Subject: Gas flow controller for load port purging

Hello,

We build wafer handling equipment and purge every load port with clean dry air, nitrogen or argon. We need a compact mass flow controller that holds the flow we set while the supply varies, and reports flow and outlet pressure. We expect to take 20,000 a year and want to pay no more than 250 euros each.

We set between 10 and 100 l/min, and want to be within 5% of the setting into an open purge line. The supply is 6 bar gauge. Its relief valve opens at 7 bar, and it sags to 2 bar when many ports purge at once. Less flow is acceptable then, but the unit must still regulate. A clogged filter can put 3 bar on the outlet. If power fails, the gas must stop. Nothing may burst at 21 bar, even with the outlet blocked.

The space is 130 mm long over the ports, 28 mm wide and 110 mm high including the plug. The unit rides on a moving frame, so it may weigh 300 g at most. Two M3 screws come up through our flat bracket, 50 mm apart along the gas line and 14 mm across it. Push-in ports for 10 mm tube (ISO 14743) face out at both ends. Tubes are changed often, so a worn port must be replaceable without opening the rest.

Supply is 24 V, 2 W at most. On top we need a male nine-pin D-sub with 4-40 UNC posts and three status lights. Analogue or RS485 operation must be selectable without opening the unit. Our small display plugs in at the outlet end, with four contacts at 2.5 mm pitch. The cabinet is dry, at 10 to 40 °C.

We understand that you mould, turn, mill and press in house and assemble in a clean room, with outside suppliers for castings, extrusions, rubber, springs, sintered parts, sheet metal, plating and electronics.

Kind regards

## Design

**What the gas asks for**

The hard cases are 100 l/min from 6 bar, opening at 2 bar, staying shut at 7 bar without power, and 21 bar everywhere with the outlet blocked. Choked flow is about 12 l/min per mm² of effective area and bar absolute. At 7 bar absolute, 100 l/min therefore needs 1.2 mm².

**Decisions**

1. **Piezo benders drive the valve.** A proportional solenoid draws current all the time it is open, typically 2 W or more, which is the whole allowance. A bender only holds a charge. The bought one is 54 × 20 × 0.9 mm and gives 0.8 mm free or 2 N blocked at 300 V, so its stiffness is 2 / 0.8 = 2.5 N/mm.

2. **Two small seats, not one large one.** Each seat has a 1.25 mm bore and seals on a line of about 1.35 mm. At 7 bar the gas lifts the pad with 1.43 mm² × 0.7 MPa = 1.0 N. A 1.5 N spring keeps it shut with 0.5 N to spare. One seat of the same total bore would be 1.77 mm and see 1.9 N, so it would need a 2.4 N spring. At 2 bar the bender would then lift it only about 0.05 mm. Each small pad still lifts (2 − 1.5 + 0.29) / 2.8 = 0.28 mm, where 2.8 N/mm is bender plus spring.

3. **The benders stand upright, side by side.** Laid flat, a 20 mm bender, two 4.4 mm chamber rims and two 1.3 mm hood walls make 31.4 mm, over the 28 mm limit. End to end, two benders are 108 mm high before any base is added. Side by side they fit a chamber 62.4 mm wide.

4. **The valve stands on the flow channels.** Two ports (20.2 mm each), valve (62.4) and metering channel (28.7) in line would be 131.5 mm long, over the 130 mm limit. Stacked, the unit is 114.6 mm over the release rings. Gas rises from the supply channel to the seats, falls back through one 4.4 mm duct, and is metered on its way out.

5. **Moulded plastic carries the gas.** A stainless base with only channels and port bores cut out holds about 36 cm³, or 280 g, nearly the whole 300 g. Aluminium meets the mass, but every channel and sealing bore would be machined 20,000 times. The price aim settles it: base and middle plate are moulded in PA6-GF30, with open channels under one FKM gasket. The worst channel wall is 2.5 mm thick over 12.5 × 19.6 mm. At 21 bar it sees about 0.46 × 2.1 × (12.5 / 2.5)² = 24 MPa; moist PA6-GF30 breaks at about 100 MPa.

6. **The valve chamber is PBT-GF30, welded shut.** PBT takes up hardly any water, so pad and seat keep their places. At 21 bar the lid is pushed off with 3,000 mm² × 2.1 MPa = 6.3 kN. The eight 2.2 mm screws of the middle plate carry 177 N each at that pressure; at the same load a screwed lid would need 36. The weld is 3.6 mm wide round the rim, 3.3 mm at the foot. Two spines between the benders cut the free span from 54 to about 23 mm.

7. **The seats are set after welding.** Each nozzle is an M3 screw with a 1.5 mm key socket, turned from outside until its pad presses on it with 1.5 N, then locked. Over 30 K the 15 mm between thread and bender ledge moves by about 0.02 mm. The closing force can follow 0.5 / 2.8 = 0.18 mm at 7 bar, so no temperature compensating part is needed.

8. **Flow is read as the pressure drop over a laminar pack.** An orifice using all of a 40 mbar cell at 100 l/min leaves 0.4 mbar at 10 l/min. A zero shift of 0.1% of span, 0.04 mbar, is then 5% of flow, the entire tolerance. A heated sensor would still need a laminar bypass, and heater power. Nineteen folded foils form slots 0.225 mm high and 15 mm long. Viscous drop is about 18 mbar at 100 l/min, and 1.8 mbar at 10, where the same shift costs 2%. End losses bring the full drop to an estimated 24 mbar. A second cell gives outlet pressure and gas temperature for the mass calculation. A rating of 10 bar would leave the 21 bar uncovered, so both cells are specified with a burst pressure of 25 bar, the differential cell with both ports loaded at once.

9. **Each port is a cartridge behind a clip.** Gripping the tube in the base itself would scrap the base with a worn port. Instead a steel body, grip ring, sleeve and release ring come out together once a U-shaped clip is pushed out sideways. Pressure on the 14.4 mm bore pushes with 163 mm² × 0.7 MPa = 114 N, and 342 N at 21 bar.

10. **The electronics fill the other half of the width.** The main board stands against the valve's back. Four sealed pins carry the drive voltage to the benders without wires. A charged bender would hold its seat open after a power failure, so the board needs a 2.2 MΩ resistor across each; its circuit isn't in the model yet. With 320 nF the voltage falls from 300 V to 75 V, where the bender's 0.5 N no longer opens the seat at 7 bar, in 0.7 × ln 4 = 1 s. The two resistors take 0.08 W of the rated 1.6 W. The D-sub and three lights face up, the DIP switch faces a window in the side, and the display socket faces the outlet end. In a dry cabinet the hood needs no seal, so it snaps on. Four ribs in it back up the plug and its board.

**How the pieces are made**

- Injection moulded in PA6-GF30: base, middle plate, side cover, hood, port sleeves. They need draft, even walls and no parting line across a seal.
- Injection moulded in PBT-GF30: valve body and lid. The body has 0.5 mm of weld stock; its nozzle holes are drilled and tapped.
- Injection moulded: acetal release rings and the polycarbonate light guide.
- Compression moulded in FKM: the channel gasket, with its flash line clear of both sealing faces.
- Turned in stainless 303: nozzles and cartridge bodies, with sealing features in one chucking.
- Pressed: foils, grip rings, bender clamps and rubber pads. The foils' hems and tabs set the slot.
- Wire parts: clips bent from flat wire, closing springs coiled.
- Contact pins are cold headed and gilded.
- Main and sensor boards: FR-4, etched, placed and reflow soldered by the electronics supplier.
- Bought: benders, pressure cells, mesh screens and diffuser, O-rings, screws, inserts, connectors and switch.

**Order of assembly**

1. Set the three brass inserts. Load foil pack and diffuser, press the gasket into the plate, and screw the plate down.
2. Fit screens, cartridges and clips.
3. Put sealed pins and nozzles in the valve body. Clamp the benders, press the springs onto the lid, weld it, set and lock the seats.
4. Fit the sensor board, then the valve, on their O-rings.
5. Plug the main board onto the pins, screw it on and connect the sensor harness.
6. Leak test and calibrate.
7. Snap on the hood with its light guide; fit the side cover.

**Check against the brief**

- Size: met with the unit's own plug, 114.6 × 24 × 96.7 mm within 130 × 28 × 110 mm. The cable's connector has 13.3 mm left; the buyer must say whether the 110 mm includes it.
- Mass: met, rated 250 g of the 300 g allowed; the estimate is near 210 g.
- 100 l/min at 6 bar: to be tested. An estimated 1.5 mm² gives about 126 l/min; benders 20% weak leave about 100. Argon passes 11% less, so weak benders would leave about 89: a least bender force must be agreed with the supplier, or the seats enlarged.
- 5% from 10 l/min: to be tested. Zero shift takes 2% at the low end.
- Regulating at 2 bar supply: to be tested; the worked lift is 0.28 mm.
- 3 bar at the outlet: to be tested. The denser gas drops less pressure, so the same zero shift is about 1 l/min, or 10% of the lowest setting. The brief gives 5% for an open line only; what is allowed here is still to be asked.
- Shut without power: open until the resistors are in the board's circuit. With them, at 7 bar the pads reach their seats in about 1 s, and 0.5 N remains once the resistors have drained the benders, after about 3 s. Leakage is to be tested. Above about 10 bar the supply lifts the pads.
- 21 bar with blocked outlet: missed, and the main risk. The weld averages 6 MPa, but estimated peaks near 50 MPa are about its strength. Before release it must be made wider at rim and spines. The lid's tongue is only 0.6 mm from the benders, and the middle plate's bosses are 0.8 mm from the rim, so the width needed and a new layout of benders, feet and sensor board have to be worked out. The model still has the narrower weld. The supplier has yet to confirm the cells' burst pressure of 25 bar at this size. Whether the port clip, its groove and the base round it hold 342 N has yet to be worked out. Weld, clips and cells must then pass a test at 21 bar.
- Power: rated 1.6 W of the 2 W allowed, but not shown; the board's draw, display included, must be added up and measured.
- 10 to 40 °C: seat drift is covered on paper; flow drift is to be tested.
- Bracket screws, D-sub, lights, outside switch and display socket: met in layout, with inserts 50 mm apart along and 14 mm across, nine pins between 4-40 UNC posts, three light guides, a switch window and four contacts at 2.5 mm pitch. The lamps and the circuit behind switch and sockets are still to be added to the model.
- Tube ports: sized for 10 mm tube; grip and release to ISO 14743 are to be tested.
- Port replaceable alone: met; clip and cartridge come out with hood and cover in place, as the cover ends 0.7 mm short of the clip.
- Price: not costed; parts, tools and labour have to be summed against the 250 euros before release. Moulded gas channels, one gasket for both channels and a welded lid serve it.
- 20,000 a year: the moulds and press tools are chosen for it.

design.py (build123d, millimetres) builds the pieces and their assembly, and ends with product, the parts list, where each made piece names the folder of its shop programs. Its other words: bodies: what moves as one, the first standing still; joins: how the copies of a body hold; joints: a tree, each at 0 in the pose drawn; after: joints that move first; holds_by: the pair that keeps a setting, or hand, or load; flexible: thin and springy; stops: copies that meet at the end of a range; springs: their two ends; order: each copy with the way it comes from, and how far; show: about six seconds of the product at work; flexes: a piece that bends as the hinge; bends: pressed aside as the other moves; yearly: how many are made in a year; spec: the ratings, loads, sizes and flows of such a product; harnesses: wires and cables with their ends, holds and runs, cut to length. Part 1 of 2:

FILE: design.py
"""Compact piezo gas mass flow controller, 100 l/min, with 10 mm push-in ports. Gas flows toward -x."""
from math import atan, degrees, radians, tan

from build123d import *


# Housing
LENGTH, WIDTH, HEIGHT, CORNER = 109, 24, 92, 1
END, SIDE = LENGTH / 2, WIDTH / 2
BASE_TOP, PLATE_TOP, SEAM = 18.5, 22.7, 0.25
WALL, DRAFT, GAP = 2.5, 0.5, 0.2
BOSS_D, PILOT_D, CLEAR_D = 5, 1.8, 2.5  # for thread-forming screws of 2.2
SHORT_SCREW, LONG_SCREW = 6.5, 9.5

# Hood
HOOD_WALL, HOOD_ROOF, HOOD_TOP_X = 1.3, 1.6, (-54.2, 53.1)
BEVEL = [(-4, -9.5, 90.3), (0, -8.7, 90.2), (4, -5.9, 89.8), (8, -2, 89.1),
         (12, 1.3, 88.4), (16, 2.8, 87.9), (20, 3, 87.7)]  # x, y of the upper edge, z of the lower
FIELD_X, FIELD, BAND_Z, BAND = -24, (56.6, 18.8), 66, (100, 12.4)  # the two oval grooves
GATE_AT, GATE_D = (7.4, 6.6), 2.5
HOOKS_X, HOOK_Z, HOOK_W, HOOK_NOTCH = (49.2, -39.3), (24.5, 27.7), 3.1, (2.8, 0.4)
SKIRT_X = 49.8
GUIDE_PITCH, GUIDE_Z = 17, 83
RIM_TOP, RIM_END, HOOK_BARB, PLAY, PRESS = 25.2, 38, 0.6, 0.3, 0.2
LIGHT_X, LIGHT_Y, LIGHT_PITCH, LIGHT = -12.5, -5, 3.5, (4.5, 1.6)

# Push-in ports to ISO 14743 for 10 mm tube; depths count inward from the base's end face
PORT_Y, PORT_Z, TUBE_BORE, PASSAGE_D = 2.5, 9.7, 10.2, 7
CARTRIDGE_D, SEAL_BORE, SPIGOT_D, GROOVE_D = 15.4, 14.4, 14.4, 13.8
COLLAR, MOUTH, GRIP_SEAT, STEP, TUBE_STOP, NOSE, PASSAGE_END = -0.7, 5.2, 8, 10.4, 15.6, 16.2, 18.7
TUBE_GROOVE, NOSE_GROOVE, GROOVE_W = 10.8, 13.5, 2  # for O-rings 10 x 1.5 and 12 x 1.5
TUBE_GROOVE_D, NOSE_GROOVE_D, BEAD_GROOVE, BEAD_GROOVE_D = 12.4, 12, 5.8, 14.7
RING_D, RING_FACE, RING_EDGE = 15, -2.8, -2.45
FINGERS, SLIT_W, SLIT_ROOT, BARB, RELEASE = 6, 1.2, 1.5, 5.8, 0.8
GRIP_T, GRIP_PLAY, GRIP_D, GRIP_RIM, GRIP_ROOT, GRIP_BEND = 0.2, 0.05, 14.3, 6.6, 6.4, 0.8
TEETH, TOOTH_W, TOOTH_L, TOOTH_ANGLE = 8, 1.6, 1.35, 55
CLIP_AT, CLIP_W, CLIP_T, CLIP_BEND, CLIP_TIP, CLIP_ANGLE = 3.2, 1.8, 0.7, 3.2, 7.2, 6
SLOT_W, SLOT_H, BRIDGE_H, NOTCH_W, SCREEN_T = 3.1, 15.8, 9.4, 5.2, 0.3

# Channels
CHANNEL_W, CHANNEL_FLOOR, CHANNEL_END, PARTITION = 5, 3.3, 37.1, (-8.4, -4.8)
DIFFUSER_X, DIFFUSER_W, DIFFUSER_H, DIFFUSER_T = -14.2, 6, 15.9, 1
PACK_X, PACK_H, PACK_POCKET, TAP_BAR_X = -25, BASE_TOP - WALL - 0.05, 6.4, -28  # the pack, and the gasket's bar across it
LEAVES, LEAF_L, LEAF_T, LEAF_PITCH, HEM, TAB_W, RELIEF = 19, 15, 0.075, 0.3, 0.8, 1.5, 0.5
GASKET, GASKET_W, GASKET_H, GASKET_GROOVE, NIB_PITCH = (78.4, 8.6), 1.1, 1.5, (1.7, 1.2), 17.5
DOWEL_D, DOWELS = 2, [(-47.3, -7), (47.3, -7)]
MOUNT_L, MOUNTS = 6, [(-25, 7.5), (25, -6.5)]  # two M3 inserts in the underside, 50 along and 14 across
SCREWS_X, SCREWS_Y, SCREW_SEAT, RIB = (-32, -12, 12, 32), 7.3, 20.7, 4.4
CORED_Y, CORED_CORNERS = -7, ((-10.2, -4.4), (8.4, 10.4))  # pockets beside and under the cartridges
PLATE_SCREWS = [(x, s * SCREWS_Y) for x in SCREWS_X for s in (-1, 1)]

# Side cover
COVER_Z, COVER_T, COVER_SCREW = 3.4, 2, (-6.7, 7.4)
COVER_Y = -SIDE + COVER_T
PEG_D, PEG_X, PEG_Z, INSERT_D = 2, 47.5, 11, 4
COVER_PEGS = [(s * PEG_X, PEG_Z) for s in (-1, 1)]

# Valve; its lid is the panel in the far side
VALVE_X, VALVE_W, VALVE_TOP, VALVE_R = 13, 62.4, 88.6, 6.5
WAIST_W, WAIST_Z, WAIST_FLOOR, WAIST_RIBS, MARK_PITCH = 10.6, (24.2, 78.9), 8.5, (32.1, 39.8, 47.5), 16.6
VALVE_BACK, VALVE_PARTING, WELD_Y, ROOF_Y, VALVE_RIBS = -3.5, 0.5, 6, 9, range(40, 73, 8)
VALVE_RIM, WELD_LAND, MELT, SPINE_PITCH, SPINE_Z = 4.4, 3.6, 0.5, 5.4, (32, 75.5)
TONGUE, TRAP, RIB_TOP = (4.5, 5.5), (4.9, 7.2), 4  # the lid's tongue from its edge; the flash trap and the floor's ribs along y
STAGES_X, SEAT_Z, ROOT_Z, LIFT = (VALVE_X + 15.1, VALVE_X - 15.1), 31, 79, 0.5
BENDER_Y, BENDER_W, BENDER_L, BENDER_T, PAD_D, PAD_T = 5, 20, 54, 0.9, 4.5, 0.8
FLOOR_Y, BOSS_TOP, BENDER_TOP = VALVE_BACK + WALL, BENDER_Y - 1.1, BENDER_Y + BENDER_T
CLAMP_W, CLAMP_T, CLAMP_PITCH, ROOT_HOLE = 7, 0.8, 14.4, 2.25
SPRING_D, SPRING_WIRE, SPRING_L = 4.5, 0.3, ROOF_Y - BENDER_TOP
NOZZLE_Y, NOZZLE_BOSS, SEAT_D, SEAT_DEPTH = -10, (8, 9.4), 1.25, 4.6
NOZZLE_THREAD, NOZZLE_PITCH, THREAD_L, TAPPED, KEY, KEY_DEPTH = 3, 0.5, 5.3, 5.9, 1.5, 1.5
OUTER_BORE, OUTER_SEAL, INNER_BORE, INNER_SEAL = 5, 7.8, 5.6, 12.4  # for O-rings 3.3 x 1 and 4 x 1
SEAL_W, SEAL_DEPTH, NECK_D, NECK_W, CROSS_D = 1.3, 0.8, 3.4, 1.8, 1.5
DUCT_Y, FEED_D, RETURN_X, RETURN_D, RETURN_TOP = 0.4, 2.2, -11.3, 4.4, 28.6  # a feed under each nozzle, one return from the chamber
DUCT_SEAT_D, DUCT_SEAT = 7.7, 1.1  # for O-rings 4.5 x 1.5
NOZZLE_L, NECK_AT = BENDER_Y - PAD_T - NOZZLE_Y, DUCT_Y - NOZZLE_Y
PIN_D, PIN_L, PIN_HEAD, PIN_PITCH, RECEPTACLE_D = 1, 13.5, (3, 0.5), 5.08, 1.85
PIN_SEAT_D, PIN_SEAT, WELL, WELL_FLOOR = 3.4, 0.8, (8.6, 3), 1  # seats for O-rings 1 x 1, and coring behind them
LUGS_X, FOOT_Y, FOOT_Z, FOOT_TOP = (VALVE_X - 34.5, VALVE_X + 34.5), 3.3, 28, 32
HEEL_X, HEEL_Y = (VALVE_X - 7, VALVE_X + 7), -6.7
SEATS = [(x, SEAT_Z) for x in STAGES_X]
DUCTS = [(x, DUCT_Y) for x in (*STAGES_X, RETURN_X)]
PINS = [(x + s * PIN_PITCH / 2, ROOT_Z) for x in STAGES_X for s in (-1, 1)]
CLAMP_SCREWS = [(x + s * CLAMP_PITCH / 2, ROOT_Z) for x in STAGES_X for s in (-1, 1)]
FEET = [(x, FOOT_Y) for x in LUGS_X] + [(x, HEEL_Y) for x in HEEL_X]

# Boards
BOARD_T, BOARD_Y, BOARD_X, BOARD_Z, BOARD_TAB, BOARD_LEG = 1.6, -5.5, 50.7, (38.6, 85.5), (-19.5, 89), (-30.5, 28)
BOARD_SCREWS = [(x, z) for x in LUGS_X for z in (43, 74)]
SENSOR_H, SENSOR_POSTS = 3, [(-38, 6), (-26.5, -6)]  # the posts stand on either side of the taps
SENSOR_BOARD = [(-41.5, -9.1), (-22.3, -9.1), (-22.3, -1), (-24.8, -1), (-24.8, 9.1), (-41.5, 9.1)]
SENSOR_BUS = {"+3V3": "red", "SCL": "yellow", "SDA": "blue", "GND": "black"}
SENSOR_Z, TAP_PITCH, NIPPLE_D, NIPPLE_L, PROBE_L = PLATE_TOP + GAP + SENSOR_H, 5, 2, 3.5, 10
TAP_BORE, TAP_DEPTH = 3.85, 1.9  # for O-rings 2 x 1.2
TAPS = [(TAP_BAR_X + k * TAP_PITCH, 0) for k in (0.5, -0.5, -1.5)]

# Connectors: D-sub 9 to IEC 60807-3 with 4-40 UNC posts, half-pitch DIP switch, 2.5 mm socket
DSUB_X, DSUB_Y, DSUB_Z, DSUB_H, POST_PITCH, POST_THREAD = -35, 0.75, 90.7, 6, 25, 2.845
FLANGE, FLANGE_T, SHELL = (30.8, 12.5), 0.4, (17.8, 9.2)
DSUB_PITCH, DSUB_ROWS, LOCK_DROP = 2.77, 2.84, FLANGE_T + 4.94
DSUB_PINS = [(DSUB_X + (k - (n - 1) / 2) * DSUB_PITCH, DSUB_Y + s * DSUB_ROWS / 2) for n, s in ((5, 1), (4, -1)) for k in range(n)]
DIP_X, DIP_Z, DIP_PITCH, DIP_H, DIP_TRAVEL, WINDOW_X, DIP_WINDOW = -33.8, 65.2, 1.27, 2.7, 1.3, -34.2, (11.6, 5.8)
SOCKET_X, SOCKET_Y, SOCKET_Z, SOCKET_PITCH, SILO_L, SOCKET_WINDOW = -52.4, -3.8, 34.7, 2.5, 4.5, (7.2, 13.4)

CUT = Mode.SUBTRACT
UP = (Align.CENTER, Align.CENTER, Align.MIN)
DOWN = (Align.CENTER, Align.CENTER, Align.MAX)


# ---- Drafted features. Across x a sketch has (y, z), across y (x, z), across z (x, y).

def across(axis, at):
    return {"x": Plane.YZ.offset(at), "y": Plane.XZ.offset(-at), "z": Plane.XY.offset(at)}[axis]


def span(middle, size):
    return middle - size / 2, middle + size / 2


def draw(sketch, axis, start, end, mode=Mode.ADD, draft=DRAFT):
    """Extrudes a sketch along an axis; it narrows from start to end."""
    amount = start - end if axis == "y" else end - start
    plane = across(axis, start)
    return extrude(plane * sketch, amount, dir=plane.z_dir, taper=draft, mode=mode)


def block(axis, start, end, u, v, mode=Mode.ADD, r=0, draft=DRAFT):
    """A rectangular pad or pocket between the limits u and v."""
    with BuildSketch() as outline:
        with Locations((sum(u) / 2, sum(v) / 2)):
            Rectangle(abs(u[1] - u[0]), abs(v[1] - v[0]))
        if r:
            fillet(outline.vertices(), r)
    return draw(outline.sketch, axis, start, end, mode, draft)


def rounds(axis, start, end, centres, d, mode=Mode.ADD, draft=DRAFT):
    """Round bosses or bores."""
    with BuildSketch() as outline:
        with Locations(*centres):
            Circle(d / 2)
    return draw(outline.sketch, axis, start, end, mode, draft)


def holes(axis, start, end, centres, d):
    return rounds(axis, start, end, centres, d, CUT, 0)


def oval(centre, size, line=0):
    """A slot's outline, filled or as a line of that width."""
    with BuildSketch() as outline:
        with Locations(centre):
            SlotOverall(*size)
            if line:
                SlotOverall(size[0] - 2 * line, size[1] - 2 * line, mode=CUT)
    return outline.sketch


def arch(x, width, z, top_r, foot_r=0):
    """An upright rectangle with rounded top corners."""
    with BuildSketch() as outline:
        with Locations((x, sum(z) / 2)):
            Rectangle(width, z[1] - z[0])
        fillet(outline.vertices().group_by(Axis.Y)[-1], top_r)
        if foot_r:
            fillet(outline.vertices().group_by(Axis.Y)[0], foot_r)
    return outline.sketch


def turned(profile, mode=Mode.ADD, axis=Axis.Z):
    """Revolves a profile of (radius, place along the axis)."""
    with BuildSketch(Plane.XZ) as section:
        Polygon(*profile, align=None)
    return revolve(axis.location * section.sketch, axis, mode=mode)


def port_axis(s):
    """Points into the inlet (1) or the outlet (-1)."""
    return Axis((s * END, PORT_Y, PORT_Z), (-s, 0, 0))


def valve_outline(inset=0, foot=None):
    return arch(VALVE_X, VALVE_W - 2 * inset, (foot or PLATE_TOP + inset, VALVE_TOP - inset), VALVE_R - inset)


def gasket_outline(width):
    """A ring round the channels, with bars over the partition and the laminar pack."""
    with BuildSketch() as outline:
        RectangleRounded(GASKET[0] + width, GASKET[1] + width, 1.6 + width / 2)
        RectangleRounded(GASKET[0] - width, GASKET[1] - width, 1.6 - width / 2, mode=CUT)
        with Locations((sum(PARTITION) / 2, 0), (TAP_BAR_X, 0)):
            Rectangle(width, GASKET[1])
    return outline.sketch


def dsub_outline(grow=0):
    with BuildSketch() as outline:
        Trapezoid(SHELL[0] + 1.1 + 2.4 * grow, SHELL[1] + 2 * grow, 80, rotation=180)
        fillet(outline.vertices(), 2.9 + grow)
    return outline.sketch


# ---- Flow base

PORT_BORE = [(0, 0), (CARTRIDGE_D / 2 + 0.15, 0), (CARTRIDGE_D / 2 + 0.05, STEP), (SEAL_BORE / 2, STEP + 1.6),
             (SEAL_BORE / 2, NOSE + SCREEN_T), (PASSAGE_D / 2 + 0.05, NOSE + SCREEN_T),
             (PASSAGE_D / 2, PASSAGE_END), (0, PASSAGE_END)]


def make_flow_base():
    with BuildPart() as base:
        block("z", 0, BASE_TOP, span(0, LENGTH), span(0, WIDTH), r=CORNER, draft=0)
        chamfer(base.edges().group_by(Axis.Z)[0], 0.4)
        # Dished oval with the flow arrow
        loft([across("y", y) * oval((VALVE_X, PORT_Z), (VALVE_W - less, 9 - less)) for y, less in ((SIDE, 0), (SIDE - 0.5, 1.6))], mode=CUT)
        with BuildSketch(mode=Mode.PRIVATE) as arrow:
            half = [(2.2, 0.5), (-7.9, 0.5), (-6.3, 2.5), (-7.8, 2.5)]
            with Locations((0, PORT_Z)):
                Polygon(*half, (-10.1, 0), *[(x, -z) for x, z in half[::-1]], align=None)
        draw(arrow.sketch, "y", SIDE - 0.5, SIDE - 0.15, draft=0)
        # Seat of the side cover
        block("y", -SIDE, COVER_Y, span(0, 2 * SKIRT_X), (COVER_Z, PLATE_TOP), CUT)
        # Coring from the side and from below, between the screw ribs
        deck, flank = BASE_TOP - WALL, CHANNEL_W / 2 + WALL
        last_rib, bore_end = SCREWS_X[-1] + RIB / 2, END - NOSE - SCREEN_T
        for left, right in zip(SCREWS_X, SCREWS_X[1:]):
            bay, wall = (left + RIB / 2, right - RIB / 2), PACK_POCKET / 2 + WALL if left < PACK_X else flank
            block("y", COVER_Y, -wall, bay, (COVER_Z + 0.1, deck), CUT, 0.8)
            block("z", 0, deck, bay, (wall, SIDE - WALL), CUT, 0.8)
        # Bosses for the mounting inserts
        block("z", 0, deck, span(MOUNTS[0][0], 2 * INSERT_D), (CHANNEL_W / 2, SIDE - 1), draft=-DRAFT)
        block("y", -CHANNEL_W / 2, COVER_Y, span(MOUNTS[1][0], 2 * INSERT_D), (WALL, MOUNT_L + 3.5))
        holes("z", 0, MOUNT_L + 1.5, MOUNTS, INSERT_D)
        rounds("z", MOUNT_L, deck - 1, MOUNTS[:1], INSERT_D - 0.5, CUT)
        rounds("z", 0, SCREW_SEAT - LONG_SCREW - 3, PLATE_SCREWS, 2.2, CUT)
        rounds("y", -flank, COVER_Y, [COVER_SCREW], 2 * INSERT_D + 0.2)
        for s in (-1, 1):
            block("y", COVER_Y, CORED_Y, (s * last_rib, s * (PEG_X - RIB / 2)), (COVER_Z + 0.1, deck), CUT, 0.8)
            block("y", CORED_Y, -flank, (s * (last_rib + 0.2), s * (bore_end - 1)), (COVER_Z + 0.6, deck - 0.5), CUT)
            block("z", 0, deck - 1, (s * last_rib, s * (bore_end - 1)), (PORT_Y + PASSAGE_D / 2 + 1.1, SIDE - 2.2), CUT)
            for y in CORED_CORNERS:
                block("z", 0, COVER_Z - 1.2, (s * (bore_end + 0.5), s * PEG_X), y, CUT, 0.5)
            # Cartridge bore, with its notch and the clip's slot
            turned(PORT_BORE, CUT, port_axis(s))
            x = s * (END - CLIP_AT)
            low, high = span(PORT_Z, SLOT_H)
            block("x", s * END, x, span(PORT_Y, NOTCH_W), (PORT_Z, high + 0.05), CUT, draft=0)
            block("y", -SIDE, -SIDE + 3, span(x, SLOT_W), (low - 0.1, PLATE_TOP), CUT)
            block("y", -SIDE + 3, PORT_Y, span(x, CLIP_W + 0.3), (low - 0.07, high + 0.07), CUT)
            block("y", SIDE, SIDE - 0.4, span(x, SLOT_W), (low, high), CUT, draft=0)
            for z in ((low, PORT_Z - BRIDGE_H / 2), (PORT_Z + BRIDGE_H / 2, high)):
                block("y", SIDE, PORT_Y, span(x, CLIP_W + 0.7), z, CUT)
        # Supply channel; metering channel with sunk pockets for the diffuser and the pack, which crush ribs hold together
        for x in ((PARTITION[1], CHANNEL_END), (-CHANNEL_END, PARTITION[0])):
            block("z", BASE_TOP, CHANNEL_FLOOR, x, span(0, CHANNEL_W), CUT, 0.8)
        for x in (span(DIFFUSER_X, DIFFUSER_T + 0.4), span(PACK_X, LEAF_L + 0.4)):
            block("z", BASE_TOP, WALL, x, span(0, PACK_POCKET), CUT)
        with Locations((PACK_X, 0, WALL)), GridLocations(LEAF_L - 5, LEAVES * LEAF_PITCH + 1.12, 2, 2):
            Cylinder(0.6, PACK_H, align=UP)
        holes("z", BASE_TOP, BASE_TOP - WALL, DOWELS, DOWEL_D + 0.15)
        rounds("z", BASE_TOP, SCREW_SEAT - LONG_SCREW - 0.8, PLATE_SCREWS, PILOT_D + 0.05, CUT)
        holes("y", COVER_Y, -flank, [COVER_SCREW], INSERT_D)
        holes("y", COVER_Y, COVER_Y + 3, COVER_PEGS, PEG_D)
    return base.part


def make_side_cover():
    with BuildPart() as cover:
        block("y", COVER_Y, -SIDE, span(0, 2 * SKIRT_X - GAP), (COVER_Z + GAP, BASE_TOP - 0.1), draft=3)
        rounds("y", COVER_Y, COVER_Y + 2.5, COVER_PEGS, PEG_D - 2 * GAP)  # locating pegs
        with Locations(across("y", -SIDE) * Pos(*COVER_SCREW)):
            CounterSinkHole(1.7, 3, counter_sink_angle=90)
    return cover.part


def hemmed(length, width, plane):
    """A strip of foil with both ends folded back."""
    r = (LEAF_PITCH - LEAF_T) / 2
    with BuildSketch(plane) as section:
        with BuildLine():
            flat = Line((0, LEAF_T / 2), ((length - LEAF_PITCH) / 2, LEAF_T / 2))
            fold = JernArc(flat @ 1, flat % 1, r, 180)
            Line(fold @ 1, fold @ 1 - (HEM, 0))
        trace(line_width=LEAF_T)
        mirror(about=Plane.YZ)
    return extrude(section.sketch, width / 2, both=True)


def make_laminar_leaf():
    """Hems along the top and bottom, and a folded tab at each end, keep a slot of 0.225 to the next leaf"""
    with BuildPart() as leaf:
        hemmed(PACK_H, LEAF_L, Plane.YZ)
        with GridLocations(LEAF_L, 0, 2, 1):
            Box(2 * RELIEF, TAB_W + 2 * RELIEF, 1, mode=CUT)
        hemmed(LEAF_L, TAB_W, Plane.XZ)
    return leaf.part


def make_diffuser():
    """Sintered mesh that spreads the valve's jet over the pack."""
    with BuildPart() as diffuser:
        with BuildSketch():
            Rectangle(DIFFUSER_W, DIFFUSER_H)
            with GridLocations(1.6, 1.6, 3, 9):
                Rectangle(1.3, 1.3, mode=CUT)
        extrude(amount=DIFFUSER_T / 2, both=True)
    return diffuser.part


def make_channel_gasket():
    """Nibs keep it in the plate's groove while the plate is put on"""
    with BuildPart() as gasket:
        extrude(gasket_outline(GASKET_W), GASKET_H)
        with Locations((0, 0, GASKET_H / 2)), GridLocations(NIB_PITCH, GASKET[1], 5, 2):
            Cylinder((GASKET_GROOVE[0] + PRESS) / 2, GASKET_H / 2)
    return gasket.part


def make_middle_plate():
    inner_x, inner_y = END - HOOD_WALL - GAP, SIDE - HOOD_WALL - 0.1
    with BuildPart() as plate:
        block("z", PLATE_TOP, BASE_TOP, span(0, LENGTH), span(0, WIDTH), r=CORNER)
        chamfer(plate.edges().group_by(Axis.Z)[0], SEAM)
        # Rim inside the hood
        block("z", PLATE_TOP, RIM_TOP, span(0, 2 * inner_x), span(0, 2 * inner_y), r=0.6)
        chamfer(plate.edges().group_by(Axis.Z)[-1], 0.4)
        block("z", RIM_TOP, PLATE_TOP, span(0, 2 * inner_x - 2.4), span(0, 2 * inner_y - 1.8), CUT, 0.5)
        block("z", RIM_TOP, PLATE_TOP, (HEEL_X[0] - 4, HEEL_X[1] + 4), (-SIDE, 0), CUT)
        for s in (-1, 1):  # open corners let the hood's near wall spring while the far one rides over the hooks
            block("z", RIM_TOP, PLATE_TOP, (s * RIM_END, s * END), (-SIDE, WALL - inner_y), CUT)
            block("z", BASE_TOP, PLATE_TOP, (s * RIM_END, s * SKIRT_X), (-SIDE, HOOK_BARB - inner_y), CUT, draft=0)
        # Notches for the hood's skirt and the valve lid
        block("z", BASE_TOP, RIM_TOP, span(0, 2 * SKIRT_X), (-SIDE - 1, -inner_y), CUT, draft=0)
        block("z", BASE_TOP, PLATE_TOP, span(VALVE_X, VALVE_W + 2 * PLAY), (inner_y - GAP, SIDE + 1), CUT)
        block("z", RIM_TOP, PLATE_TOP, span(VALVE_X, VALVE_W + 2), (0, SIDE), CUT)
        for s in (-1, 1):  # scallop over each port
            turned([(0, 0), (10.4, 0), (8, 1), (0, 1)], CUT, port_axis(s))
        # Stiff hooks: the hood's wall springs over them, and a blade in the notch below lifts it off again
        catch, tip = HOOK_Z[0] + GAP, HOOK_Z[1] - GAP
        for x in HOOKS_X:
            with BuildSketch(across("x", x)):
                Polygon((inner_y - 1.2, PLATE_TOP), (inner_y, PLATE_TOP), (inner_y, catch), (inner_y + HOOK_BARB, catch),
                        (inner_y + HOOK_BARB, catch + 1), (inner_y - 0.1, tip), (inner_y - 1.1, tip), align=None)
            extrude(amount=HOOK_W / 2 - PLAY, both=True)
            block("y", SIDE, inner_y, span(x, HOOK_NOTCH[0]), (PLATE_TOP - HOOK_NOTCH[1], PLATE_TOP), CUT, draft=0)
        # Bosses, gasket groove, coring, ducts and taps
        rounds("z", PLATE_TOP, FOOT_Z, FEET, BOSS_D)
        holes("z", FOOT_Z, FOOT_TOP - LONG_SCREW - 0.8, FEET, PILOT_D)
        rounds("z", PLATE_TOP, SENSOR_Z, SENSOR_POSTS, BOSS_D)
        holes("z", SENSOR_Z, SENSOR_Z + BOARD_T - SHORT_SCREW - 0.5, SENSOR_POSTS, PILOT_D)
        draw(gasket_outline(GASKET_GROOVE[0]), "z", BASE_TOP, BASE_TOP + GASKET_GROOVE[1], CUT, 0)
        for left, right in zip(SCREWS_X, SCREWS_X[1:]):
            for s in (-1, 1):
                block("z", BASE_TOP, PLATE_TOP - WALL, (left + 8, right - 4), (s * 6.6, s * 9), CUT, 0.8)
        holes("z", PLATE_TOP, BASE_TOP, PLATE_SCREWS, CLEAR_D)
        holes("z", PLATE_TOP, SCREW_SEAT, PLATE_SCREWS, 4.5)
        rounds("z", BASE_TOP, BASE_TOP - 2, DOWELS, DOWEL_D, draft=2)
        holes("z", PLATE_TOP, BASE_TOP, DUCTS[:2], 3)
        holes("z", PLATE_TOP, BASE_TOP, DUCTS[2:], RETURN_D)
        holes("z", PLATE_TOP, PLATE_TOP - DUCT_SEAT, DUCTS, DUCT_SEAT_D)
        block("z", PLATE_TOP, PLATE_TOP - 0.6, span(VALVE_X, VALVE_W), span(WELD_Y, 1.6), CUT)  # room for the valve's weld bead
        # Each tap has a lead-in, a bore for its O-ring and a land that centres the nipple; grooves lead to the pack's ends
        bore = TAP_BORE / 2
        for at in TAPS:
            turned([(0, 0), (bore + 0.25, 0), (bore, 0.45), (bore, TAP_DEPTH), (0, TAP_DEPTH)], CUT, Axis((*at, PLATE_TOP), (0, 0, -1)))
        holes("z", PLATE_TOP, BASE_TOP, TAPS, NIPPLE_D + GAP)
        for x in ((TAPS[0][0], PACK_X + LEAF_L / 2 + 1), (TAPS[1][0], PACK_X - LEAF_L / 2 - 1)):
            block("z", BASE_TOP, BASE_TOP + 0.8, x, span(0, 1.6), CUT)
    return plate.part


# ---- Push-in cartridge; z is the depth into the base

CARTRIDGE_OUTSIDE = [(CARTRIDGE_D / 2, MOUTH), (CARTRIDGE_D / 2, STEP - 0.6), (SEAL_BORE / 2 - 0.1, STEP),
                     (SEAL_BORE / 2 - 0.1, NOSE)]
GRIP_FLOOR = GRIP_SEAT + GRIP_T + GRIP_PLAY
CARTRIDGE_INSIDE = [(SPIGOT_D / 2, MOUTH), (SPIGOT_D / 2, GRIP_FLOOR), (6.5, GRIP_FLOOR), (6.5, GRIP_SEAT + 1),
                    (TUBE_BORE / 2 + 0.4, TUBE_GROOVE - 0.9), (TUBE_BORE / 2, TUBE_GROOVE - 0.2),  # leads the tube in at 30 degrees
                    (TUBE_BORE / 2, TUBE_STOP), (4, TUBE_STOP), (4, NOSE)]


def groove(start, width, d1, d2):
    turned([(d1 / 2, start), (d2 / 2, start), (d2 / 2, start + width), (d1 / 2, start + width)], CUT)


def make_cartridge_body():
    with BuildPart() as body:
        turned(CARTRIDGE_OUTSIDE + CARTRIDGE_INSIDE[::-1])
        groove(BEAD_GROOVE, GROOVE_W, PASSAGE_D, BEAD_GROOVE_D)
        groove(TUBE_GROOVE, GROOVE_W, PASSAGE_D, TUBE_GROOVE_D)
        groove(NOSE_GROOVE, GROOVE_W, NOSE_GROOVE_D, CARTRIDGE_D)
    return body.part


def make_retaining_sleeve():
    """A bead holds it in the cartridge body. Its coned end lets the grip ring's rim rock as the teeth spread."""
    outer, spigot, bead = CARTRIDGE_D / 2, SPIGOT_D / 2 + 0.02, (SPIGOT_D + PRESS) / 2 + 0.02
    with BuildPart() as sleeve:
        turned([(6.05, COLLAR + 0.6), (6.4, COLLAR), (outer - 0.2, COLLAR), (outer, COLLAR + 0.2), (outer, MOUTH), (spigot, MOUTH),
                (spigot, BEAD_GROOVE + 0.1), (bead, BEAD_GROOVE + 0.1), (bead, BEAD_GROOVE + 0.7),
                (spigot - 0.1, GRIP_SEAT - 0.4), (GRIP_RIM, GRIP_SEAT), (6.4, GRIP_SEAT), (6.4, BARB), (6, BARB)])
        groove(CLIP_AT - CLIP_W / 2 - 0.1, CLIP_W + PLAY, GROOVE_D, CARTRIDGE_D)
    return sleeve.part


def finger_slits(end, mode):
    with BuildSketch() as slits:
        with PolarLocations(TUBE_BORE / 2 + 0.5, FINGERS):
            Rectangle(2, SLIT_W)
    return draw(slits.sketch, "z", SLIT_ROOT, end, mode, -DRAFT)


def make_release_ring():
    """Six barbed fingers spring through the sleeve's bore; to be long enough their slits reach into the mouth"""
    bore, stem, back, tip = TUBE_BORE / 2, 5.9, COLLAR - RELEASE, GRIP_SEAT + 0.2
    with BuildPart() as ring:
        turned([(bore + 0.25, RING_FACE), (6.6, RING_FACE), (RING_D / 2, RING_EDGE), (RING_D / 2, back), (stem, back),
                (stem, BARB), (stem + 0.4, BARB), (stem + 0.4, BARB + 0.3), (stem, tip - 1), (bore + 0.4, tip),
                (bore, tip), (bore, SLIT_ROOT), (bore + 0.05, RING_FACE + 0.2)])
        finger_slits(tip, CUT)
    return ring.part


def make_grip_ring():
    """The rim is the spring: it twists between the narrow teeth as they spread"""
    with BuildPart() as tooth:
        with BuildSketch(Plane.XZ):
            with BuildLine():
                root = Line((GRIP_RIM, GRIP_T / 2), (GRIP_ROOT, GRIP_T / 2))
                bend = JernArc(root @ 1, root % 1, GRIP_BEND + GRIP_T / 2, -TOOTH_ANGLE)
                Line(bend @ 1, bend @ 1 + (bend % 1) * TOOTH_L)
            trace(line_width=GRIP_T)
        extrude(amount=TOOTH_W / 2, both=True)
    with BuildPart() as ring:
        with BuildSketch():
            Circle(GRIP_D / 2)
            Circle(GRIP_RIM, mode=CUT)
        extrude(amount=GRIP_T)
        with PolarLocations(0, TEETH, 180 / TEETH):
            add(tooth.part)
    return ring.part


CLIP_R = (GROOVE_D + CLIP_T) / 2
CLIP_BACK, CLIP_LEG = CLIP_R - CLIP_BEND, CLIP_R - CLIP_BEND + 0.3  # straights: half the back, a leg


def make_port_clip():
    """A U of flat wire round the sleeve's groove; its tips lean in and keep it there."""
    with BuildPart() as clip:
        with BuildSketch():
            with BuildLine():
                back = Line((-CLIP_R, 0), (-CLIP_R, CLIP_BACK))
                corner = JernArc(back @ 1, back % 1, CLIP_BEND, -90)
                leg = Line(corner @ 1, corner @ 1 + (CLIP_LEG, 0))
                knee = JernArc(leg @ 1, leg % 1, CLIP_BEND, -CLIP_ANGLE)
                Line(knee @ 1, knee @ 1 + (knee % 1) * CLIP_TIP)
            trace(line_width=CLIP_T)
        extrude(amount=CLIP_W / 2, both=True)
        mirror(about=Plane.XZ)
    return clip.part


def make_screen():
    """Wire mesh in a rim."""
    with BuildPart() as screen:
        with BuildSketch():
            Circle(SEAL_BORE / 2 - 0.2)
            with GridLocations(1.6, 1.6, 4, 4):
                Rectangle(1.3, 1.3, mode=CUT)
        extrude(amount=SCREEN_T)
    return screen.part


# ---- Valve

def nozzle_bore(x, z, mode):
    """Thread and two sealing bores, stepped so that no O-ring touches the duct on its way in from the chamber."""
    thread, outer, inner, top = NOZZLE_THREAD / 2, OUTER_BORE / 2, INNER_BORE / 2, BOSS_TOP - NOZZLE_Y
    turned([(0, 0), (thread, 0), (thread, TAPPED), (outer, TAPPED), (outer, OUTER_SEAL + 0.9), (inner, OUTER_SEAL + 1.5),
            (inner, top - 0.5), (inner + 0.3, top), (0, top)], mode, Axis((x, NOZZLE_Y, z), (0, 1, 0)))


def make_valve_body(stock=0):
    """The supply ends at the two seats; the chamber round the benders is on the outlet side. As moulded, rim and spines
    have stock, which the weld melts down until the lid's tongue lands on the floor's ribs"""
    inside = span(VALVE_X, VALVE_W - WALL)
    with BuildPart() as body:
        for y in (VALVE_BACK, WELD_Y + stock):
            draw(valve_outline(foot=BASE_TOP), "y", VALVE_PARTING, y)
        fillet(body.edges().group_by(Axis.Y)[0], 1.5)
        split(bisect_by=across("z", PLATE_TOP))
        draw(valve_outline(VALVE_RIM), "y", WELD_Y, FLOOR_Y, CUT)
        fillet(body.edges().filter_by_position(Axis.Y, *span(FLOOR_Y, 0.01)), 1)
        # A rebate traps the weld's flash; the spines are welded to the lid's waist; ribs stiffen the floor
        draw(valve_outline(WELD_LAND), "y", WELD_Y + stock, TRAP[0], CUT, 0)
        for x in span(VALVE_X, SPINE_PITCH):
            block("y", FLOOR_Y, WELD_Y + stock, span(x, WALL), SPINE_Z, r=0.8)
            if not stock:
                block("y", WELD_Y, WELD_Y - WALL / 2, span(x, WALL + 2 * MELT), SPINE_Z, r=0.8)
        if not stock:  # the rim's flash is drawn all in the trap
            draw(valve_outline(WELD_LAND) - valve_outline(VALVE_RIM), "y", TRAP[0], TRAP[1] - 0.1, draft=0)
        for z in VALVE_RIBS:
            block("y", FLOOR_Y, RIB_TOP, inside, span(z, 2))
        for x in STAGES_X:  # the ledge under the bender's root, cored from behind
            block("y", FLOOR_Y, BENDER_Y, span(x, BENDER_W), span(ROOT_Z, CLAMP_W), r=1)
            block("y", VALVE_BACK, WELL_FLOOR, span(x, WELL[0]), span(ROOT_Z, WELL[1]), CUT, 1)
        holes("y", BENDER_Y, FLOOR_Y + 0.4, CLAMP_SCREWS, PILOT_D)
        holes("y", BENDER_Y, WELL_FLOOR, PINS, PIN_D + 0.1)
        holes("y", BENDER_Y, BENDER_Y - PIN_HEAD[1] - PIN_SEAT, PINS, PIN_SEAT_D)
        # Nozzle bosses, feeds and return
        rounds("y", VALVE_BACK, NOZZLE_Y, SEATS, NOZZLE_BOSS[0])
        rounds("y", FLOOR_Y, BOSS_TOP, SEATS, NOZZLE_BOSS[1])
        for x, z in SEATS:
            nozzle_bore(x, z, CUT)
        rounds("z", PLATE_TOP, SEAT_Z, DUCTS[:2], FEED_D, CUT)
        rounds("z", PLATE_TOP, RETURN_TOP, DUCTS[2:], RETURN_D, CUT)
        # Lugs for the main board; feet and heel for the middle plate
        for x, z in BOARD_SCREWS:
            block("y", VALVE_PARTING, VALVE_BACK + 0.3, (x, inside[x > 0]), span(z, 3))
        rounds("y", VALVE_PARTING, BOARD_Y, BOARD_SCREWS, BOSS_D)
        holes("y", VALVE_PARTING, BOARD_Y, BOARD_SCREWS, PILOT_D)
        for x, s in zip(LUGS_X, (-1, 1)):
            for y in (FLOOR_Y - 1, WELD_Y):
                block("y", VALVE_PARTING, y, (x + s * 3, inside[x > 0]), (FOOT_Z, FOOT_TOP))
        block("y", VALVE_BACK, HEEL_Y - 2.8, (HEEL_X[0] - 3, HEEL_X[1] + 3), (FOOT_Z, FOOT_TOP))
        holes("z", FOOT_Z, FOOT_TOP, FEET, CLEAR_D)
    return body.part


def make_valve_lid():
    with BuildPart() as lid:
        draw(valve_outline(foot=BASE_TOP + PLAY), "y", WELD_Y, SIDE)
        block("y", WELD_Y, SIDE - HOOD_WALL + 0.1, span(VALVE_X, LENGTH), (0, PLATE_TOP + PLAY), CUT)
        draw(valve_outline(TONGUE[1]), "y", WELD_Y, ROOF_Y, CUT)
        fillet(lid.edges().filter_by_position(Axis.Y, *span(ROOF_Y, 0.01)), 0.8)
        for z in VALVE_RIBS:  # they keep the roof from bulging and peeling the weld
            block("y", ROOF_Y, BENDER_TOP + LIFT + PLAY, span(VALVE_X, VALVE_W - VALVE_RIM), span(z, 1.8))
        # The ribbed waist, which is welded to the body's spines
        draw(arch(VALVE_X, WAIST_W + 1.6, (WAIST_Z[0] - 1, WAIST_Z[1] + 1.2), WAIST_W / 2 + 0.7), "y", ROOF_Y, WELD_Y, draft=32)
        draw(arch(VALVE_X, WAIST_W, WAIST_Z, WAIST_W / 2 - 0.1, 3.2), "y", SIDE, WAIST_FLOOR, CUT, 32)
        for z in WAIST_RIBS:
            block("y", WAIST_FLOOR, SIDE, span(VALVE_X, WAIST_W + 0.4), span(z, 1.4))
        for x in span(VALVE_X, 2 * MARK_PITCH):  # shallow arches
            foot, top = PLATE_TOP + 0.5, WAIST_Z[1] - 0.4
            draw(arch(x, WAIST_W, (foot, top), 5.2) - arch(x, 5.8, (0, top - 2.4), 2.8), "y", SIDE, SIDE - 0.2, CUT, 0)
        block("y", SIDE, SIDE - SEAM, span(VALVE_X, LENGTH), span(PLATE_TOP, 0.4), CUT, draft=0)
        # The tongue locates the lid and shuts the flash trap; the pegs grip the springs' end coils and stop the lift
        draw(valve_outline(WELD_LAND) - valve_outline(TONGUE[0]), "y", WELD_Y, TRAP[1], CUT, 0)
        draw(valve_outline(TONGUE[0]) - valve_outline(TONGUE[1]), "y", WELD_Y, RIB_TOP, draft=0)
        grip, stop = SPRING_D / 2 - SPRING_WIRE + 0.04, SPRING_L - LIFT
        for x, z in SEATS:
            turned([(0, 0), (grip, 0), (grip, 0.6), (1.2, stop), (0, stop)], axis=Axis((x, ROOF_Y, z), (0, -1, 0)))
    return lid.part


INNER_LAND, OUTER_LAND, SHOULDER = (INNER_BORE - GAP) / 2, (OUTER_BORE - GAP) / 2, TAPPED + 0.7
NOZZLE_OUTSIDE = [(SEAT_D / 2 + 0.1, NOZZLE_L), (SEAT_D / 2 + 0.6, NOZZLE_L - 0.5), (INNER_LAND, NOZZLE_L - 0.7), (INNER_LAND, 0)]
NOZZLE_STEPS = [(span(INNER_SEAL, SEAL_W), INNER_BORE - 2 * SEAL_DEPTH), (span(NECK_AT, NECK_W), NECK_D),
                ((SHOULDER, NECK_AT), 2 * OUTER_LAND), (span(OUTER_SEAL, SEAL_W), OUTER_BORE - 2 * SEAL_DEPTH),
                ((THREAD_L, SHOULDER), NOZZLE_THREAD - 0.8), ((0, THREAD_L), NOZZLE_THREAD)]  # from and to, diameter


def make_nozzle():
    """Seat and threaded carrier in one. The supply enters at the neck and pushes on the pad from inside the seat"""
    floor = NOZZLE_L - SEAT_DEPTH
    with BuildPart() as nozzle:
        turned(NOZZLE_OUTSIDE + [(KEY / 2, 0), (KEY / 2, KEY_DEPTH + 1), (0, KEY_DEPTH + 1 + 0.3 * KEY),
                                 (0, floor - 0.18 * SEAT_D), (SEAT_D / 2, floor), (SEAT_D / 2, NOZZLE_L)])
        for (start, end), d in NOZZLE_STEPS:
            groove(start, end - start, d, INNER_BORE)
        holes("y", -NECK_D, NECK_D, [(0, NECK_AT)], CROSS_D)
        with BuildSketch():
            RegularPolygon(KEY / 2, 6, major_radius=False)
        extrude(amount=KEY_DEPTH, mode=CUT)
    return nozzle.part


def make_bender():
    """Screwed down through the bare end of its carrier, where its contact pads lie; the origin is between the holes"""
    with BuildPart() as bender:
        block("y", 0, BENDER_T, span(0, BENDER_W), (CLAMP_W / 2 - BENDER_L, CLAMP_W / 2), draft=0)
        holes("y", 0, BENDER_T, [(x, 0) for x in span(0, CLAMP_PITCH)], ROOT_HOLE)
    return bender.part


def make_seal_pad():
    with BuildPart() as pad:
        Cylinder(PAD_D / 2, PAD_T, align=UP)
    return pad.part


def make_bender_clamp():
    """A flat bar; the whole pull of its two screws squeezes the bender's root onto the ledge"""
    with BuildPart() as clamp:
        with BuildSketch():
            RectangleRounded(BENDER_W, CLAMP_W, CORNER)
            with GridLocations(CLAMP_PITCH, 0, 2, 1):
                Circle(CLEAR_D / 2, mode=CUT)
        extrude(amount=CLAMP_T)
    return clamp.part


def make_closing_spring():
    with BuildPart() as spring:
        Cylinder(SPRING_D / 2, SPRING_L, align=UP)
        Hole(SPRING_D / 2 - SPRING_WIRE)
    return spring.part


PIN_PROFILE = [(0, 0), (PIN_HEAD[0] / 2, 0), (PIN_HEAD[0] / 2, PIN_HEAD[1]), (PIN_D / 2, PIN_HEAD[1]),
               (PIN_D / 2, PIN_L - 0.3), (PIN_D / 2 - 0.1, PIN_L), (0, PIN_L)]


def make_contact_pin():
    """The O-ring under its head seals it, and presses it on the bender's contact pad"""
    with BuildPart() as pin:
        turned(PIN_PROFILE)
    return pin.part


# ---- Hood

def bevel(drop):
    """Cuts the top's bevel, which widens in an S toward the inlet."""
    sections = []
    for x, y, z in [(-END - 1, *BEVEL[0][1:]), *BEVEL, (END + 1, *BEVEL[-1][1:])]:
        low, high = Vector(-SIDE, z - drop), Vector(y, HEIGHT - drop)
        past = (high - low) * 0.1
        with BuildSketch(across("x", x)) as section:
            Polygon(low - past, high + past, (-SIDE - 2, HEIGHT + 2), align=None)
        sections.append(section.sketch)
    for run in (sections[:2], sections[1:-1], sections[-2:]):
        loft(run, mode=CUT)


def hood_room(roof=HOOD_ROOF):
    """The space inside the hood."""
    lean = (HEIGHT - PLATE_TOP) * tan(radians(DRAFT + 0.05))
    with BuildPart() as room:
        with BuildSketch(across("z", PLATE_TOP)):
            RectangleRounded(LENGTH - 2 * HOOD_WALL, WIDTH - 2 * HOOD_WALL, 0.5)
        with BuildSketch(across("z", HEIGHT - roof)):
            left, right = -END + HOOD_WALL + lean, HOOD_TOP_X[1] - HOOD_WALL - 0.2
            with Locations(((left + right) / 2, 0)):
                RectangleRounded(right - left, WIDTH - 2 * (HOOD_WALL + lean), 0.5)
        loft(ruled=True)
        bevel(roof)
    return room.part


def make_hood():
    left, right = HOOD_TOP_X
    with BuildPart() as hood:
        with BuildSketch(Plane.XZ):
            Polygon((-END, PLATE_TOP), (END, PLATE_TOP), (right, HEIGHT), (left + 0.7, HEIGHT), (left, HEIGHT - 2), align=None)
        extrude(amount=SIDE, both=True)
        fillet([e for e in hood.edges() if abs((e % 0.5).Z) > 0.5], CORNER)
        chamfer(hood.edges().group_by(Axis.Z)[0], SEAM)
        bevel(0)
        # The skirt's inside slopes into the wall's, and leads the hood over the plate's rim
        with BuildSketch(Plane.YZ):
            Polygon((-SIDE, BASE_TOP + 0.1), (HOOD_WALL - SIDE - GAP, BASE_TOP + 0.1), (HOOD_WALL - SIDE, PLATE_TOP),
                    (HOOD_WALL - SIDE, PLATE_TOP + SEAM), (-SIDE, PLATE_TOP + SEAM), align=None)
        extrude(amount=SKIRT_X - GAP, both=True)
        add(hood_room(), mode=CUT)
        # Ribs on both sides of the plug and its board take the cable's pull
        for x in span(DSUB_X, GUIDE_PITCH):
            for wall, face in ((1 - SIDE, BOARD_Y - BOARD_T - GAP), (SIDE - 1, DSUB_Y + FLANGE[1] / 2 + GAP)):
                rib = block("z", HEIGHT - HOOD_ROOF + 0.1, GUIDE_Z, span(x, 1.2), (wall, face), Mode.PRIVATE)
                add(rib.solid().chamfer(1.5, None, [rib.edges().group_by(Axis.Z)[0].sort_by_distance((x, 0, GUIDE_Z))[0]]))
        # Near side: grooves and the switch window
        block("y", -SIDE, -SIDE + SEAM, span(0, 2 * SKIRT_X - 1.6), span(PLATE_TOP, 0.4), CUT, draft=0)
        draw(oval((0, BAND_Z), BAND, 0.6), "y", -SIDE, -SIDE + 0.35, CUT, 0)
        block("y", -SIDE, -SIDE + WALL, span(WINDOW_X, DIP_WINDOW[0]), span(BAND_Z, DIP_WINDOW[1]), CUT, 0.6)
        fillet(hood.edges(Select.LAST).group_by(Axis.Y)[0], 0.4)
        # Outlet end: the socket's window
        block("x", -END, -END + WALL, span(SOCKET_Y, SOCKET_WINDOW[0]), span(SOCKET_Z, SOCKET_WINDOW[1]), CUT, 0.5)
        # Far side: opening for the valve lid, windows for the hooks
        draw(valve_outline(-PLAY, BASE_TOP), "y", SIDE, SIDE - WALL, CUT)
        for x in HOOKS_X:
            block("y", SIDE, SIDE - WALL, span(x, HOOK_W), HOOK_Z, CUT, 0.2)
        # Top: oval field, plug, light windows and the gate's dimple
        draw(oval((FIELD_X, DSUB_Y), FIELD, 0.6), "z", HEIGHT, HEIGHT - SEAM, CUT, 0)
        draw(Pos(DSUB_X, DSUB_Y) * (dsub_outline(0.5) + oval((0, 0), (POST_PITCH + 5.6, 5.6))), "z", HEIGHT, HEIGHT - WALL, CUT, 0)
        block("z", HEIGHT - HOOD_ROOF - 0.1, DSUB_Z + GAP, span(DSUB_X, FLANGE[0] + 0.8), span(DSUB_Y, FLANGE[1] + PLAY), CUT, 1)
        with BuildSketch(across("z", HEIGHT)):
            with Locations((LIGHT_X, LIGHT_Y)), GridLocations(LIGHT_PITCH, 0, 3, 1):
                SlotOverall(*LIGHT, rotation=90)
        extrude(amount=-WALL, mode=CUT)
        holes("z", HEIGHT, HEIGHT - 0.2, [GATE_AT], 5.3)
        rounds("z", HEIGHT - 0.2, HEIGHT, [GATE_AT], GATE_D, draft=0)
    return hood.part


def make_light_guide():
    """Three fingers from the lamps to the hood's top, on a bar whose upper face is z = 0."""
    with BuildPart() as guide:
        block("z", 0, -1.1, span(0, 3 * LIGHT_PITCH), span(0, LIGHT[0] + 0.4), r=0.5)
        with BuildSketch():
            with GridLocations(LIGHT_PITCH, 0, 3, 1):
                SlotOverall(LIGHT[0] + 0.02, LIGHT[1] + 0.02, rotation=90)
        extrude(amount=HOOD_ROOF)
        with GridLocations(LIGHT_PITCH, LIGHT[0] + PRESS - 0.6, 3, 2):  # crush ribs
            Cylinder(0.3, 1, align=UP)
        for k in (-1, 0, 1):
            block("z", -1.1, BOARD_Z[1] + 0.5 - HEIGHT + HOOD_ROOF, span(k * LIGHT_PITCH, LIGHT[1]), span(0, 2.4), r=0.3, draft=1)
    return guide.part

# ---- Boards and the bought parts on them

def make_main_board():
    """Its x and y are the product's x and z"""
    low, high = BOARD_Z
    notch_x, notch_z = SOCKET_X + SILO_L, SOCKET_Z + SOCKET_WINDOW[1] / 2  # room for the display's plug
    with BuildPart() as board:
        with BuildSketch():
            Polygon((notch_x, BOARD_LEG[1]), BOARD_LEG, (BOARD_LEG[0], low), (BOARD_X, low), (BOARD_X, high), (BOARD_TAB[0], high),
                    BOARD_TAB, (-BOARD_X, BOARD_TAB[1]), (-BOARD_X, notch_z), (notch_x, notch_z), align=None)
            fillet(vertices(), 1)
        extrude(amount=BOARD_T)
        holes("z", 0, BOARD_T, BOARD_SCREWS, CLEAR_D)
        holes("z", 0, BOARD_T, PINS, RECEPTACLE_D + 0.05)
        holes("z", 0, BOARD_T, [(x, DSUB_Z - LOCK_DROP) for x in span(DSUB_X, POST_PITCH)], 3.2)
    return board.part


def make_sensor_board():
    with BuildPart() as board:
        with BuildSketch():
            Polygon(*SENSOR_BOARD, align=None)
            fillet(vertices(), 1)
        extrude(amount=BOARD_T)
        holes("z", 0, BOARD_T, SENSOR_POSTS, CLEAR_D)
    return board.part


def make_sensor(length, ports, reach):
    """A manifold-mount pressure cell. A long stem opens at its side, and has a thermistor in its tip"""
    with BuildPart() as sensor:
        Box(length, 5, SENSOR_H, align=UP)
        with GridLocations(TAP_PITCH, 0, ports, 1):
            Cylinder(NIPPLE_D / 2, reach, align=DOWN)
            chamfer(sensor.edges().group_by(Axis.Z)[0], 0.3)
            Cylinder(0.4, PROBE_L / 2 + 0.6, align=DOWN, mode=CUT)
        if reach == PROBE_L:
            holes("y", -NIPPLE_D, NIPPLE_D, [(0, -PROBE_L / 2)], 0.6)
    return sensor.part


def make_receptacle():
    r = RECEPTACLE_D / 2
    with BuildPart() as receptacle:
        turned([(r, -0.5), (r + 0.25, -0.5), (r + 0.25, 0), (r, 0), (r, 3.2), (PIN_D / 2, 3.2), (PIN_D / 2, 0.3)])
    return receptacle.part


def make_dsub_shell():
    with BuildPart() as shell:
        block("z", -FLANGE_T, 0, span(0, FLANGE[0]), span(0, FLANGE[1]), r=1, draft=0)
        extrude(dsub_outline(), DSUB_H)
        draw(dsub_outline(-0.45), "z", -FLANGE_T, DSUB_H, CUT, 0)
        holes("z", -FLANGE_T, 0, [(x, 0) for x in span(0, POST_PITCH)], 3.05)
    return shell.part


def make_dsub_insert():
    with BuildPart() as insert:
        block("z", -FLANGE_T, -10, span(0, FLANGE[0]), span(0, FLANGE[1]), r=1, draft=0)
        draw(dsub_outline(-0.45), "z", -FLANGE_T, 0.3, draft=0)
        holes("z", -FLANGE_T, -6, [(x, 0) for x in span(0, POST_PITCH)], POST_THREAD)
        rounds("y", -FLANGE[1] / 2, -FLANGE[1] / 2 - 2.4, [(x, -LOCK_DROP) for x in span(0, POST_PITCH)], 3.1, draft=0)  # board locks
    return insert.part


def make_dsub_pin():
    with BuildPart() as pin:
        Cylinder(0.5, 5, align=UP)
        fillet(pin.edges().sort_by(Axis.Z)[-1], 0.4)
    return pin.part


def make_locking_post():
    r = POST_THREAD / 2
    with BuildPart() as post:
        turned([(0, -5), (r, -5), (r, 0), (2.4, 0), (2.4, DSUB_H - 0.2), (2.2, DSUB_H), (r + 0.15, DSUB_H), (r, DSUB_H - 0.15), (r, 1.2), (0, 1.2)])
    return post.part


def make_dip_switch():
    with BuildPart() as switch:
        Box(11.4, 5.4, DIP_H, align=UP)
        with Locations((0, DIP_TRAVEL / 2, DIP_H)), GridLocations(DIP_PITCH, 0, 8, 1):
            Box(0.85, 1.1 + DIP_TRAVEL, 0.8, align=DOWN, mode=CUT)
    return switch.part


def make_dip_slider():
    with BuildPart() as slider:
        Box(0.75, 1.1, 0.8, align=UP)
    return slider.part


def make_display_socket():
    """Four keyed silos; z runs inward from their mouths, x away from the board."""
    foot = BOARD_Y - SOCKET_Y
    with BuildPart() as socket:
        with BuildSketch():
            with GridLocations(0, SOCKET_PITCH, 1, 4):
                Rectangle(3.2, SOCKET_PITCH - 0.1)
            chamfer(vertices().group_by(Axis.X)[-1], 0.6)
        extrude(amount=SILO_L)
        block("z", SILO_L, 11, (foot, 2), span(0, 4 * SOCKET_PITCH + 0.4), draft=0)
        with GridLocations(0, SOCKET_PITCH, 1, 4):
            Box(1.6, 1.5, 0.5, align=UP, mode=CUT)
            Box(0.8, 0.8, 4, align=UP, mode=CUT)
    return socket.part


# ---- Standard parts

def make_tapping_screw(length):
    with BuildPart() as screw:
        turned([(0, -length), (0.2, -length), (1.1, 1.8 - length), (1.1, 0), (2.1, 0), (2.1, 1.1), (1.4, 1.8), (0, 1.8)])
        with Locations((0, 0, 1.8)), PolarLocations(0, 2, angular_range=180):
            Box(2.2, 0.5, 1, align=DOWN, mode=CUT)
    return screw.part


def make_cover_screw():
    with BuildPart() as screw:
        turned([(0, -6), (1.2, -6), (1.5, -5.7), (1.5, -1.5), (3, 0), (0, 0)])
        with BuildSketch():
            RegularPolygon(1, 6, major_radius=False)
        extrude(amount=-1.3, mode=CUT)
    return screw.part


def make_insert(length):
    with BuildPart() as insert:
        Cylinder(INSERT_D / 2, length, align=DOWN)
        Hole(1.5)
    return insert.part


def make_o_ring(bore, cord):
    with BuildPart() as ring:
        Torus((bore + cord) / 2, cord / 2)
    return ring.part


def near(x, y, z):
    """A place whose z points to the near side."""
    return Location((x, y, z), (90, 0, 0))


def far(x, y, z):
    return Location((x, y, z), (-90, 0, 0))


def ports(depth=0):
    """The inlet, then the outlet."""
    return [Location(Plane((s * (END - depth), PORT_Y, PORT_Z), (0, 1, 0), (-s, 0, 0))) for s in (1, -1)]


if __name__ == "__main__":
    short_screw, long_screw = make_tapping_screw(SHORT_SCREW), make_tapping_screw(LONG_SCREW)
    leaf, board_front = make_laminar_leaf(), BOARD_Y - BOARD_T
    assembly = Compound(children=[
        Location() * make_flow_base(),  # Flow base-1
        Location() * make_side_cover(),  # Side cover-1
        near(COVER_SCREW[0], COVER_Y, COVER_SCREW[1]) * make_insert(4),  # Insert-1
        *[Pos(x, y, 0) * Rot(X=180) * make_insert(MOUNT_L) for x, y in MOUNTS],  # Mounting insert
        near(COVER_SCREW[0], -SIDE, COVER_SCREW[1]) * make_cover_screw(),  # Cover screw-1
        *[far(PACK_X, (k - LEAVES / 2) * LEAF_PITCH, WALL + PACK_H / 2) * leaf for k in range(LEAVES)],  # Laminar leaf
        across("x", DIFFUSER_X) * Pos(0, WALL + DIFFUSER_H / 2) * make_diffuser(),  # Diffuser screen-1
        Pos(0, 0, BASE_TOP - (GASKET_H - GASKET_GROOVE[1]) / 2) * make_channel_gasket(),  # Channel gasket-1
        Location() * make_middle_plate(),  # Middle plate-1
        *[Pos(x, y, SCREW_SEAT) * long_screw for x, y in PLATE_SCREWS],  # Plate screw
        *[place * make_screen() for place in ports(NOSE)],  # Screen
        *[place * make_cartridge_body() for place in ports()],  # Cartridge body
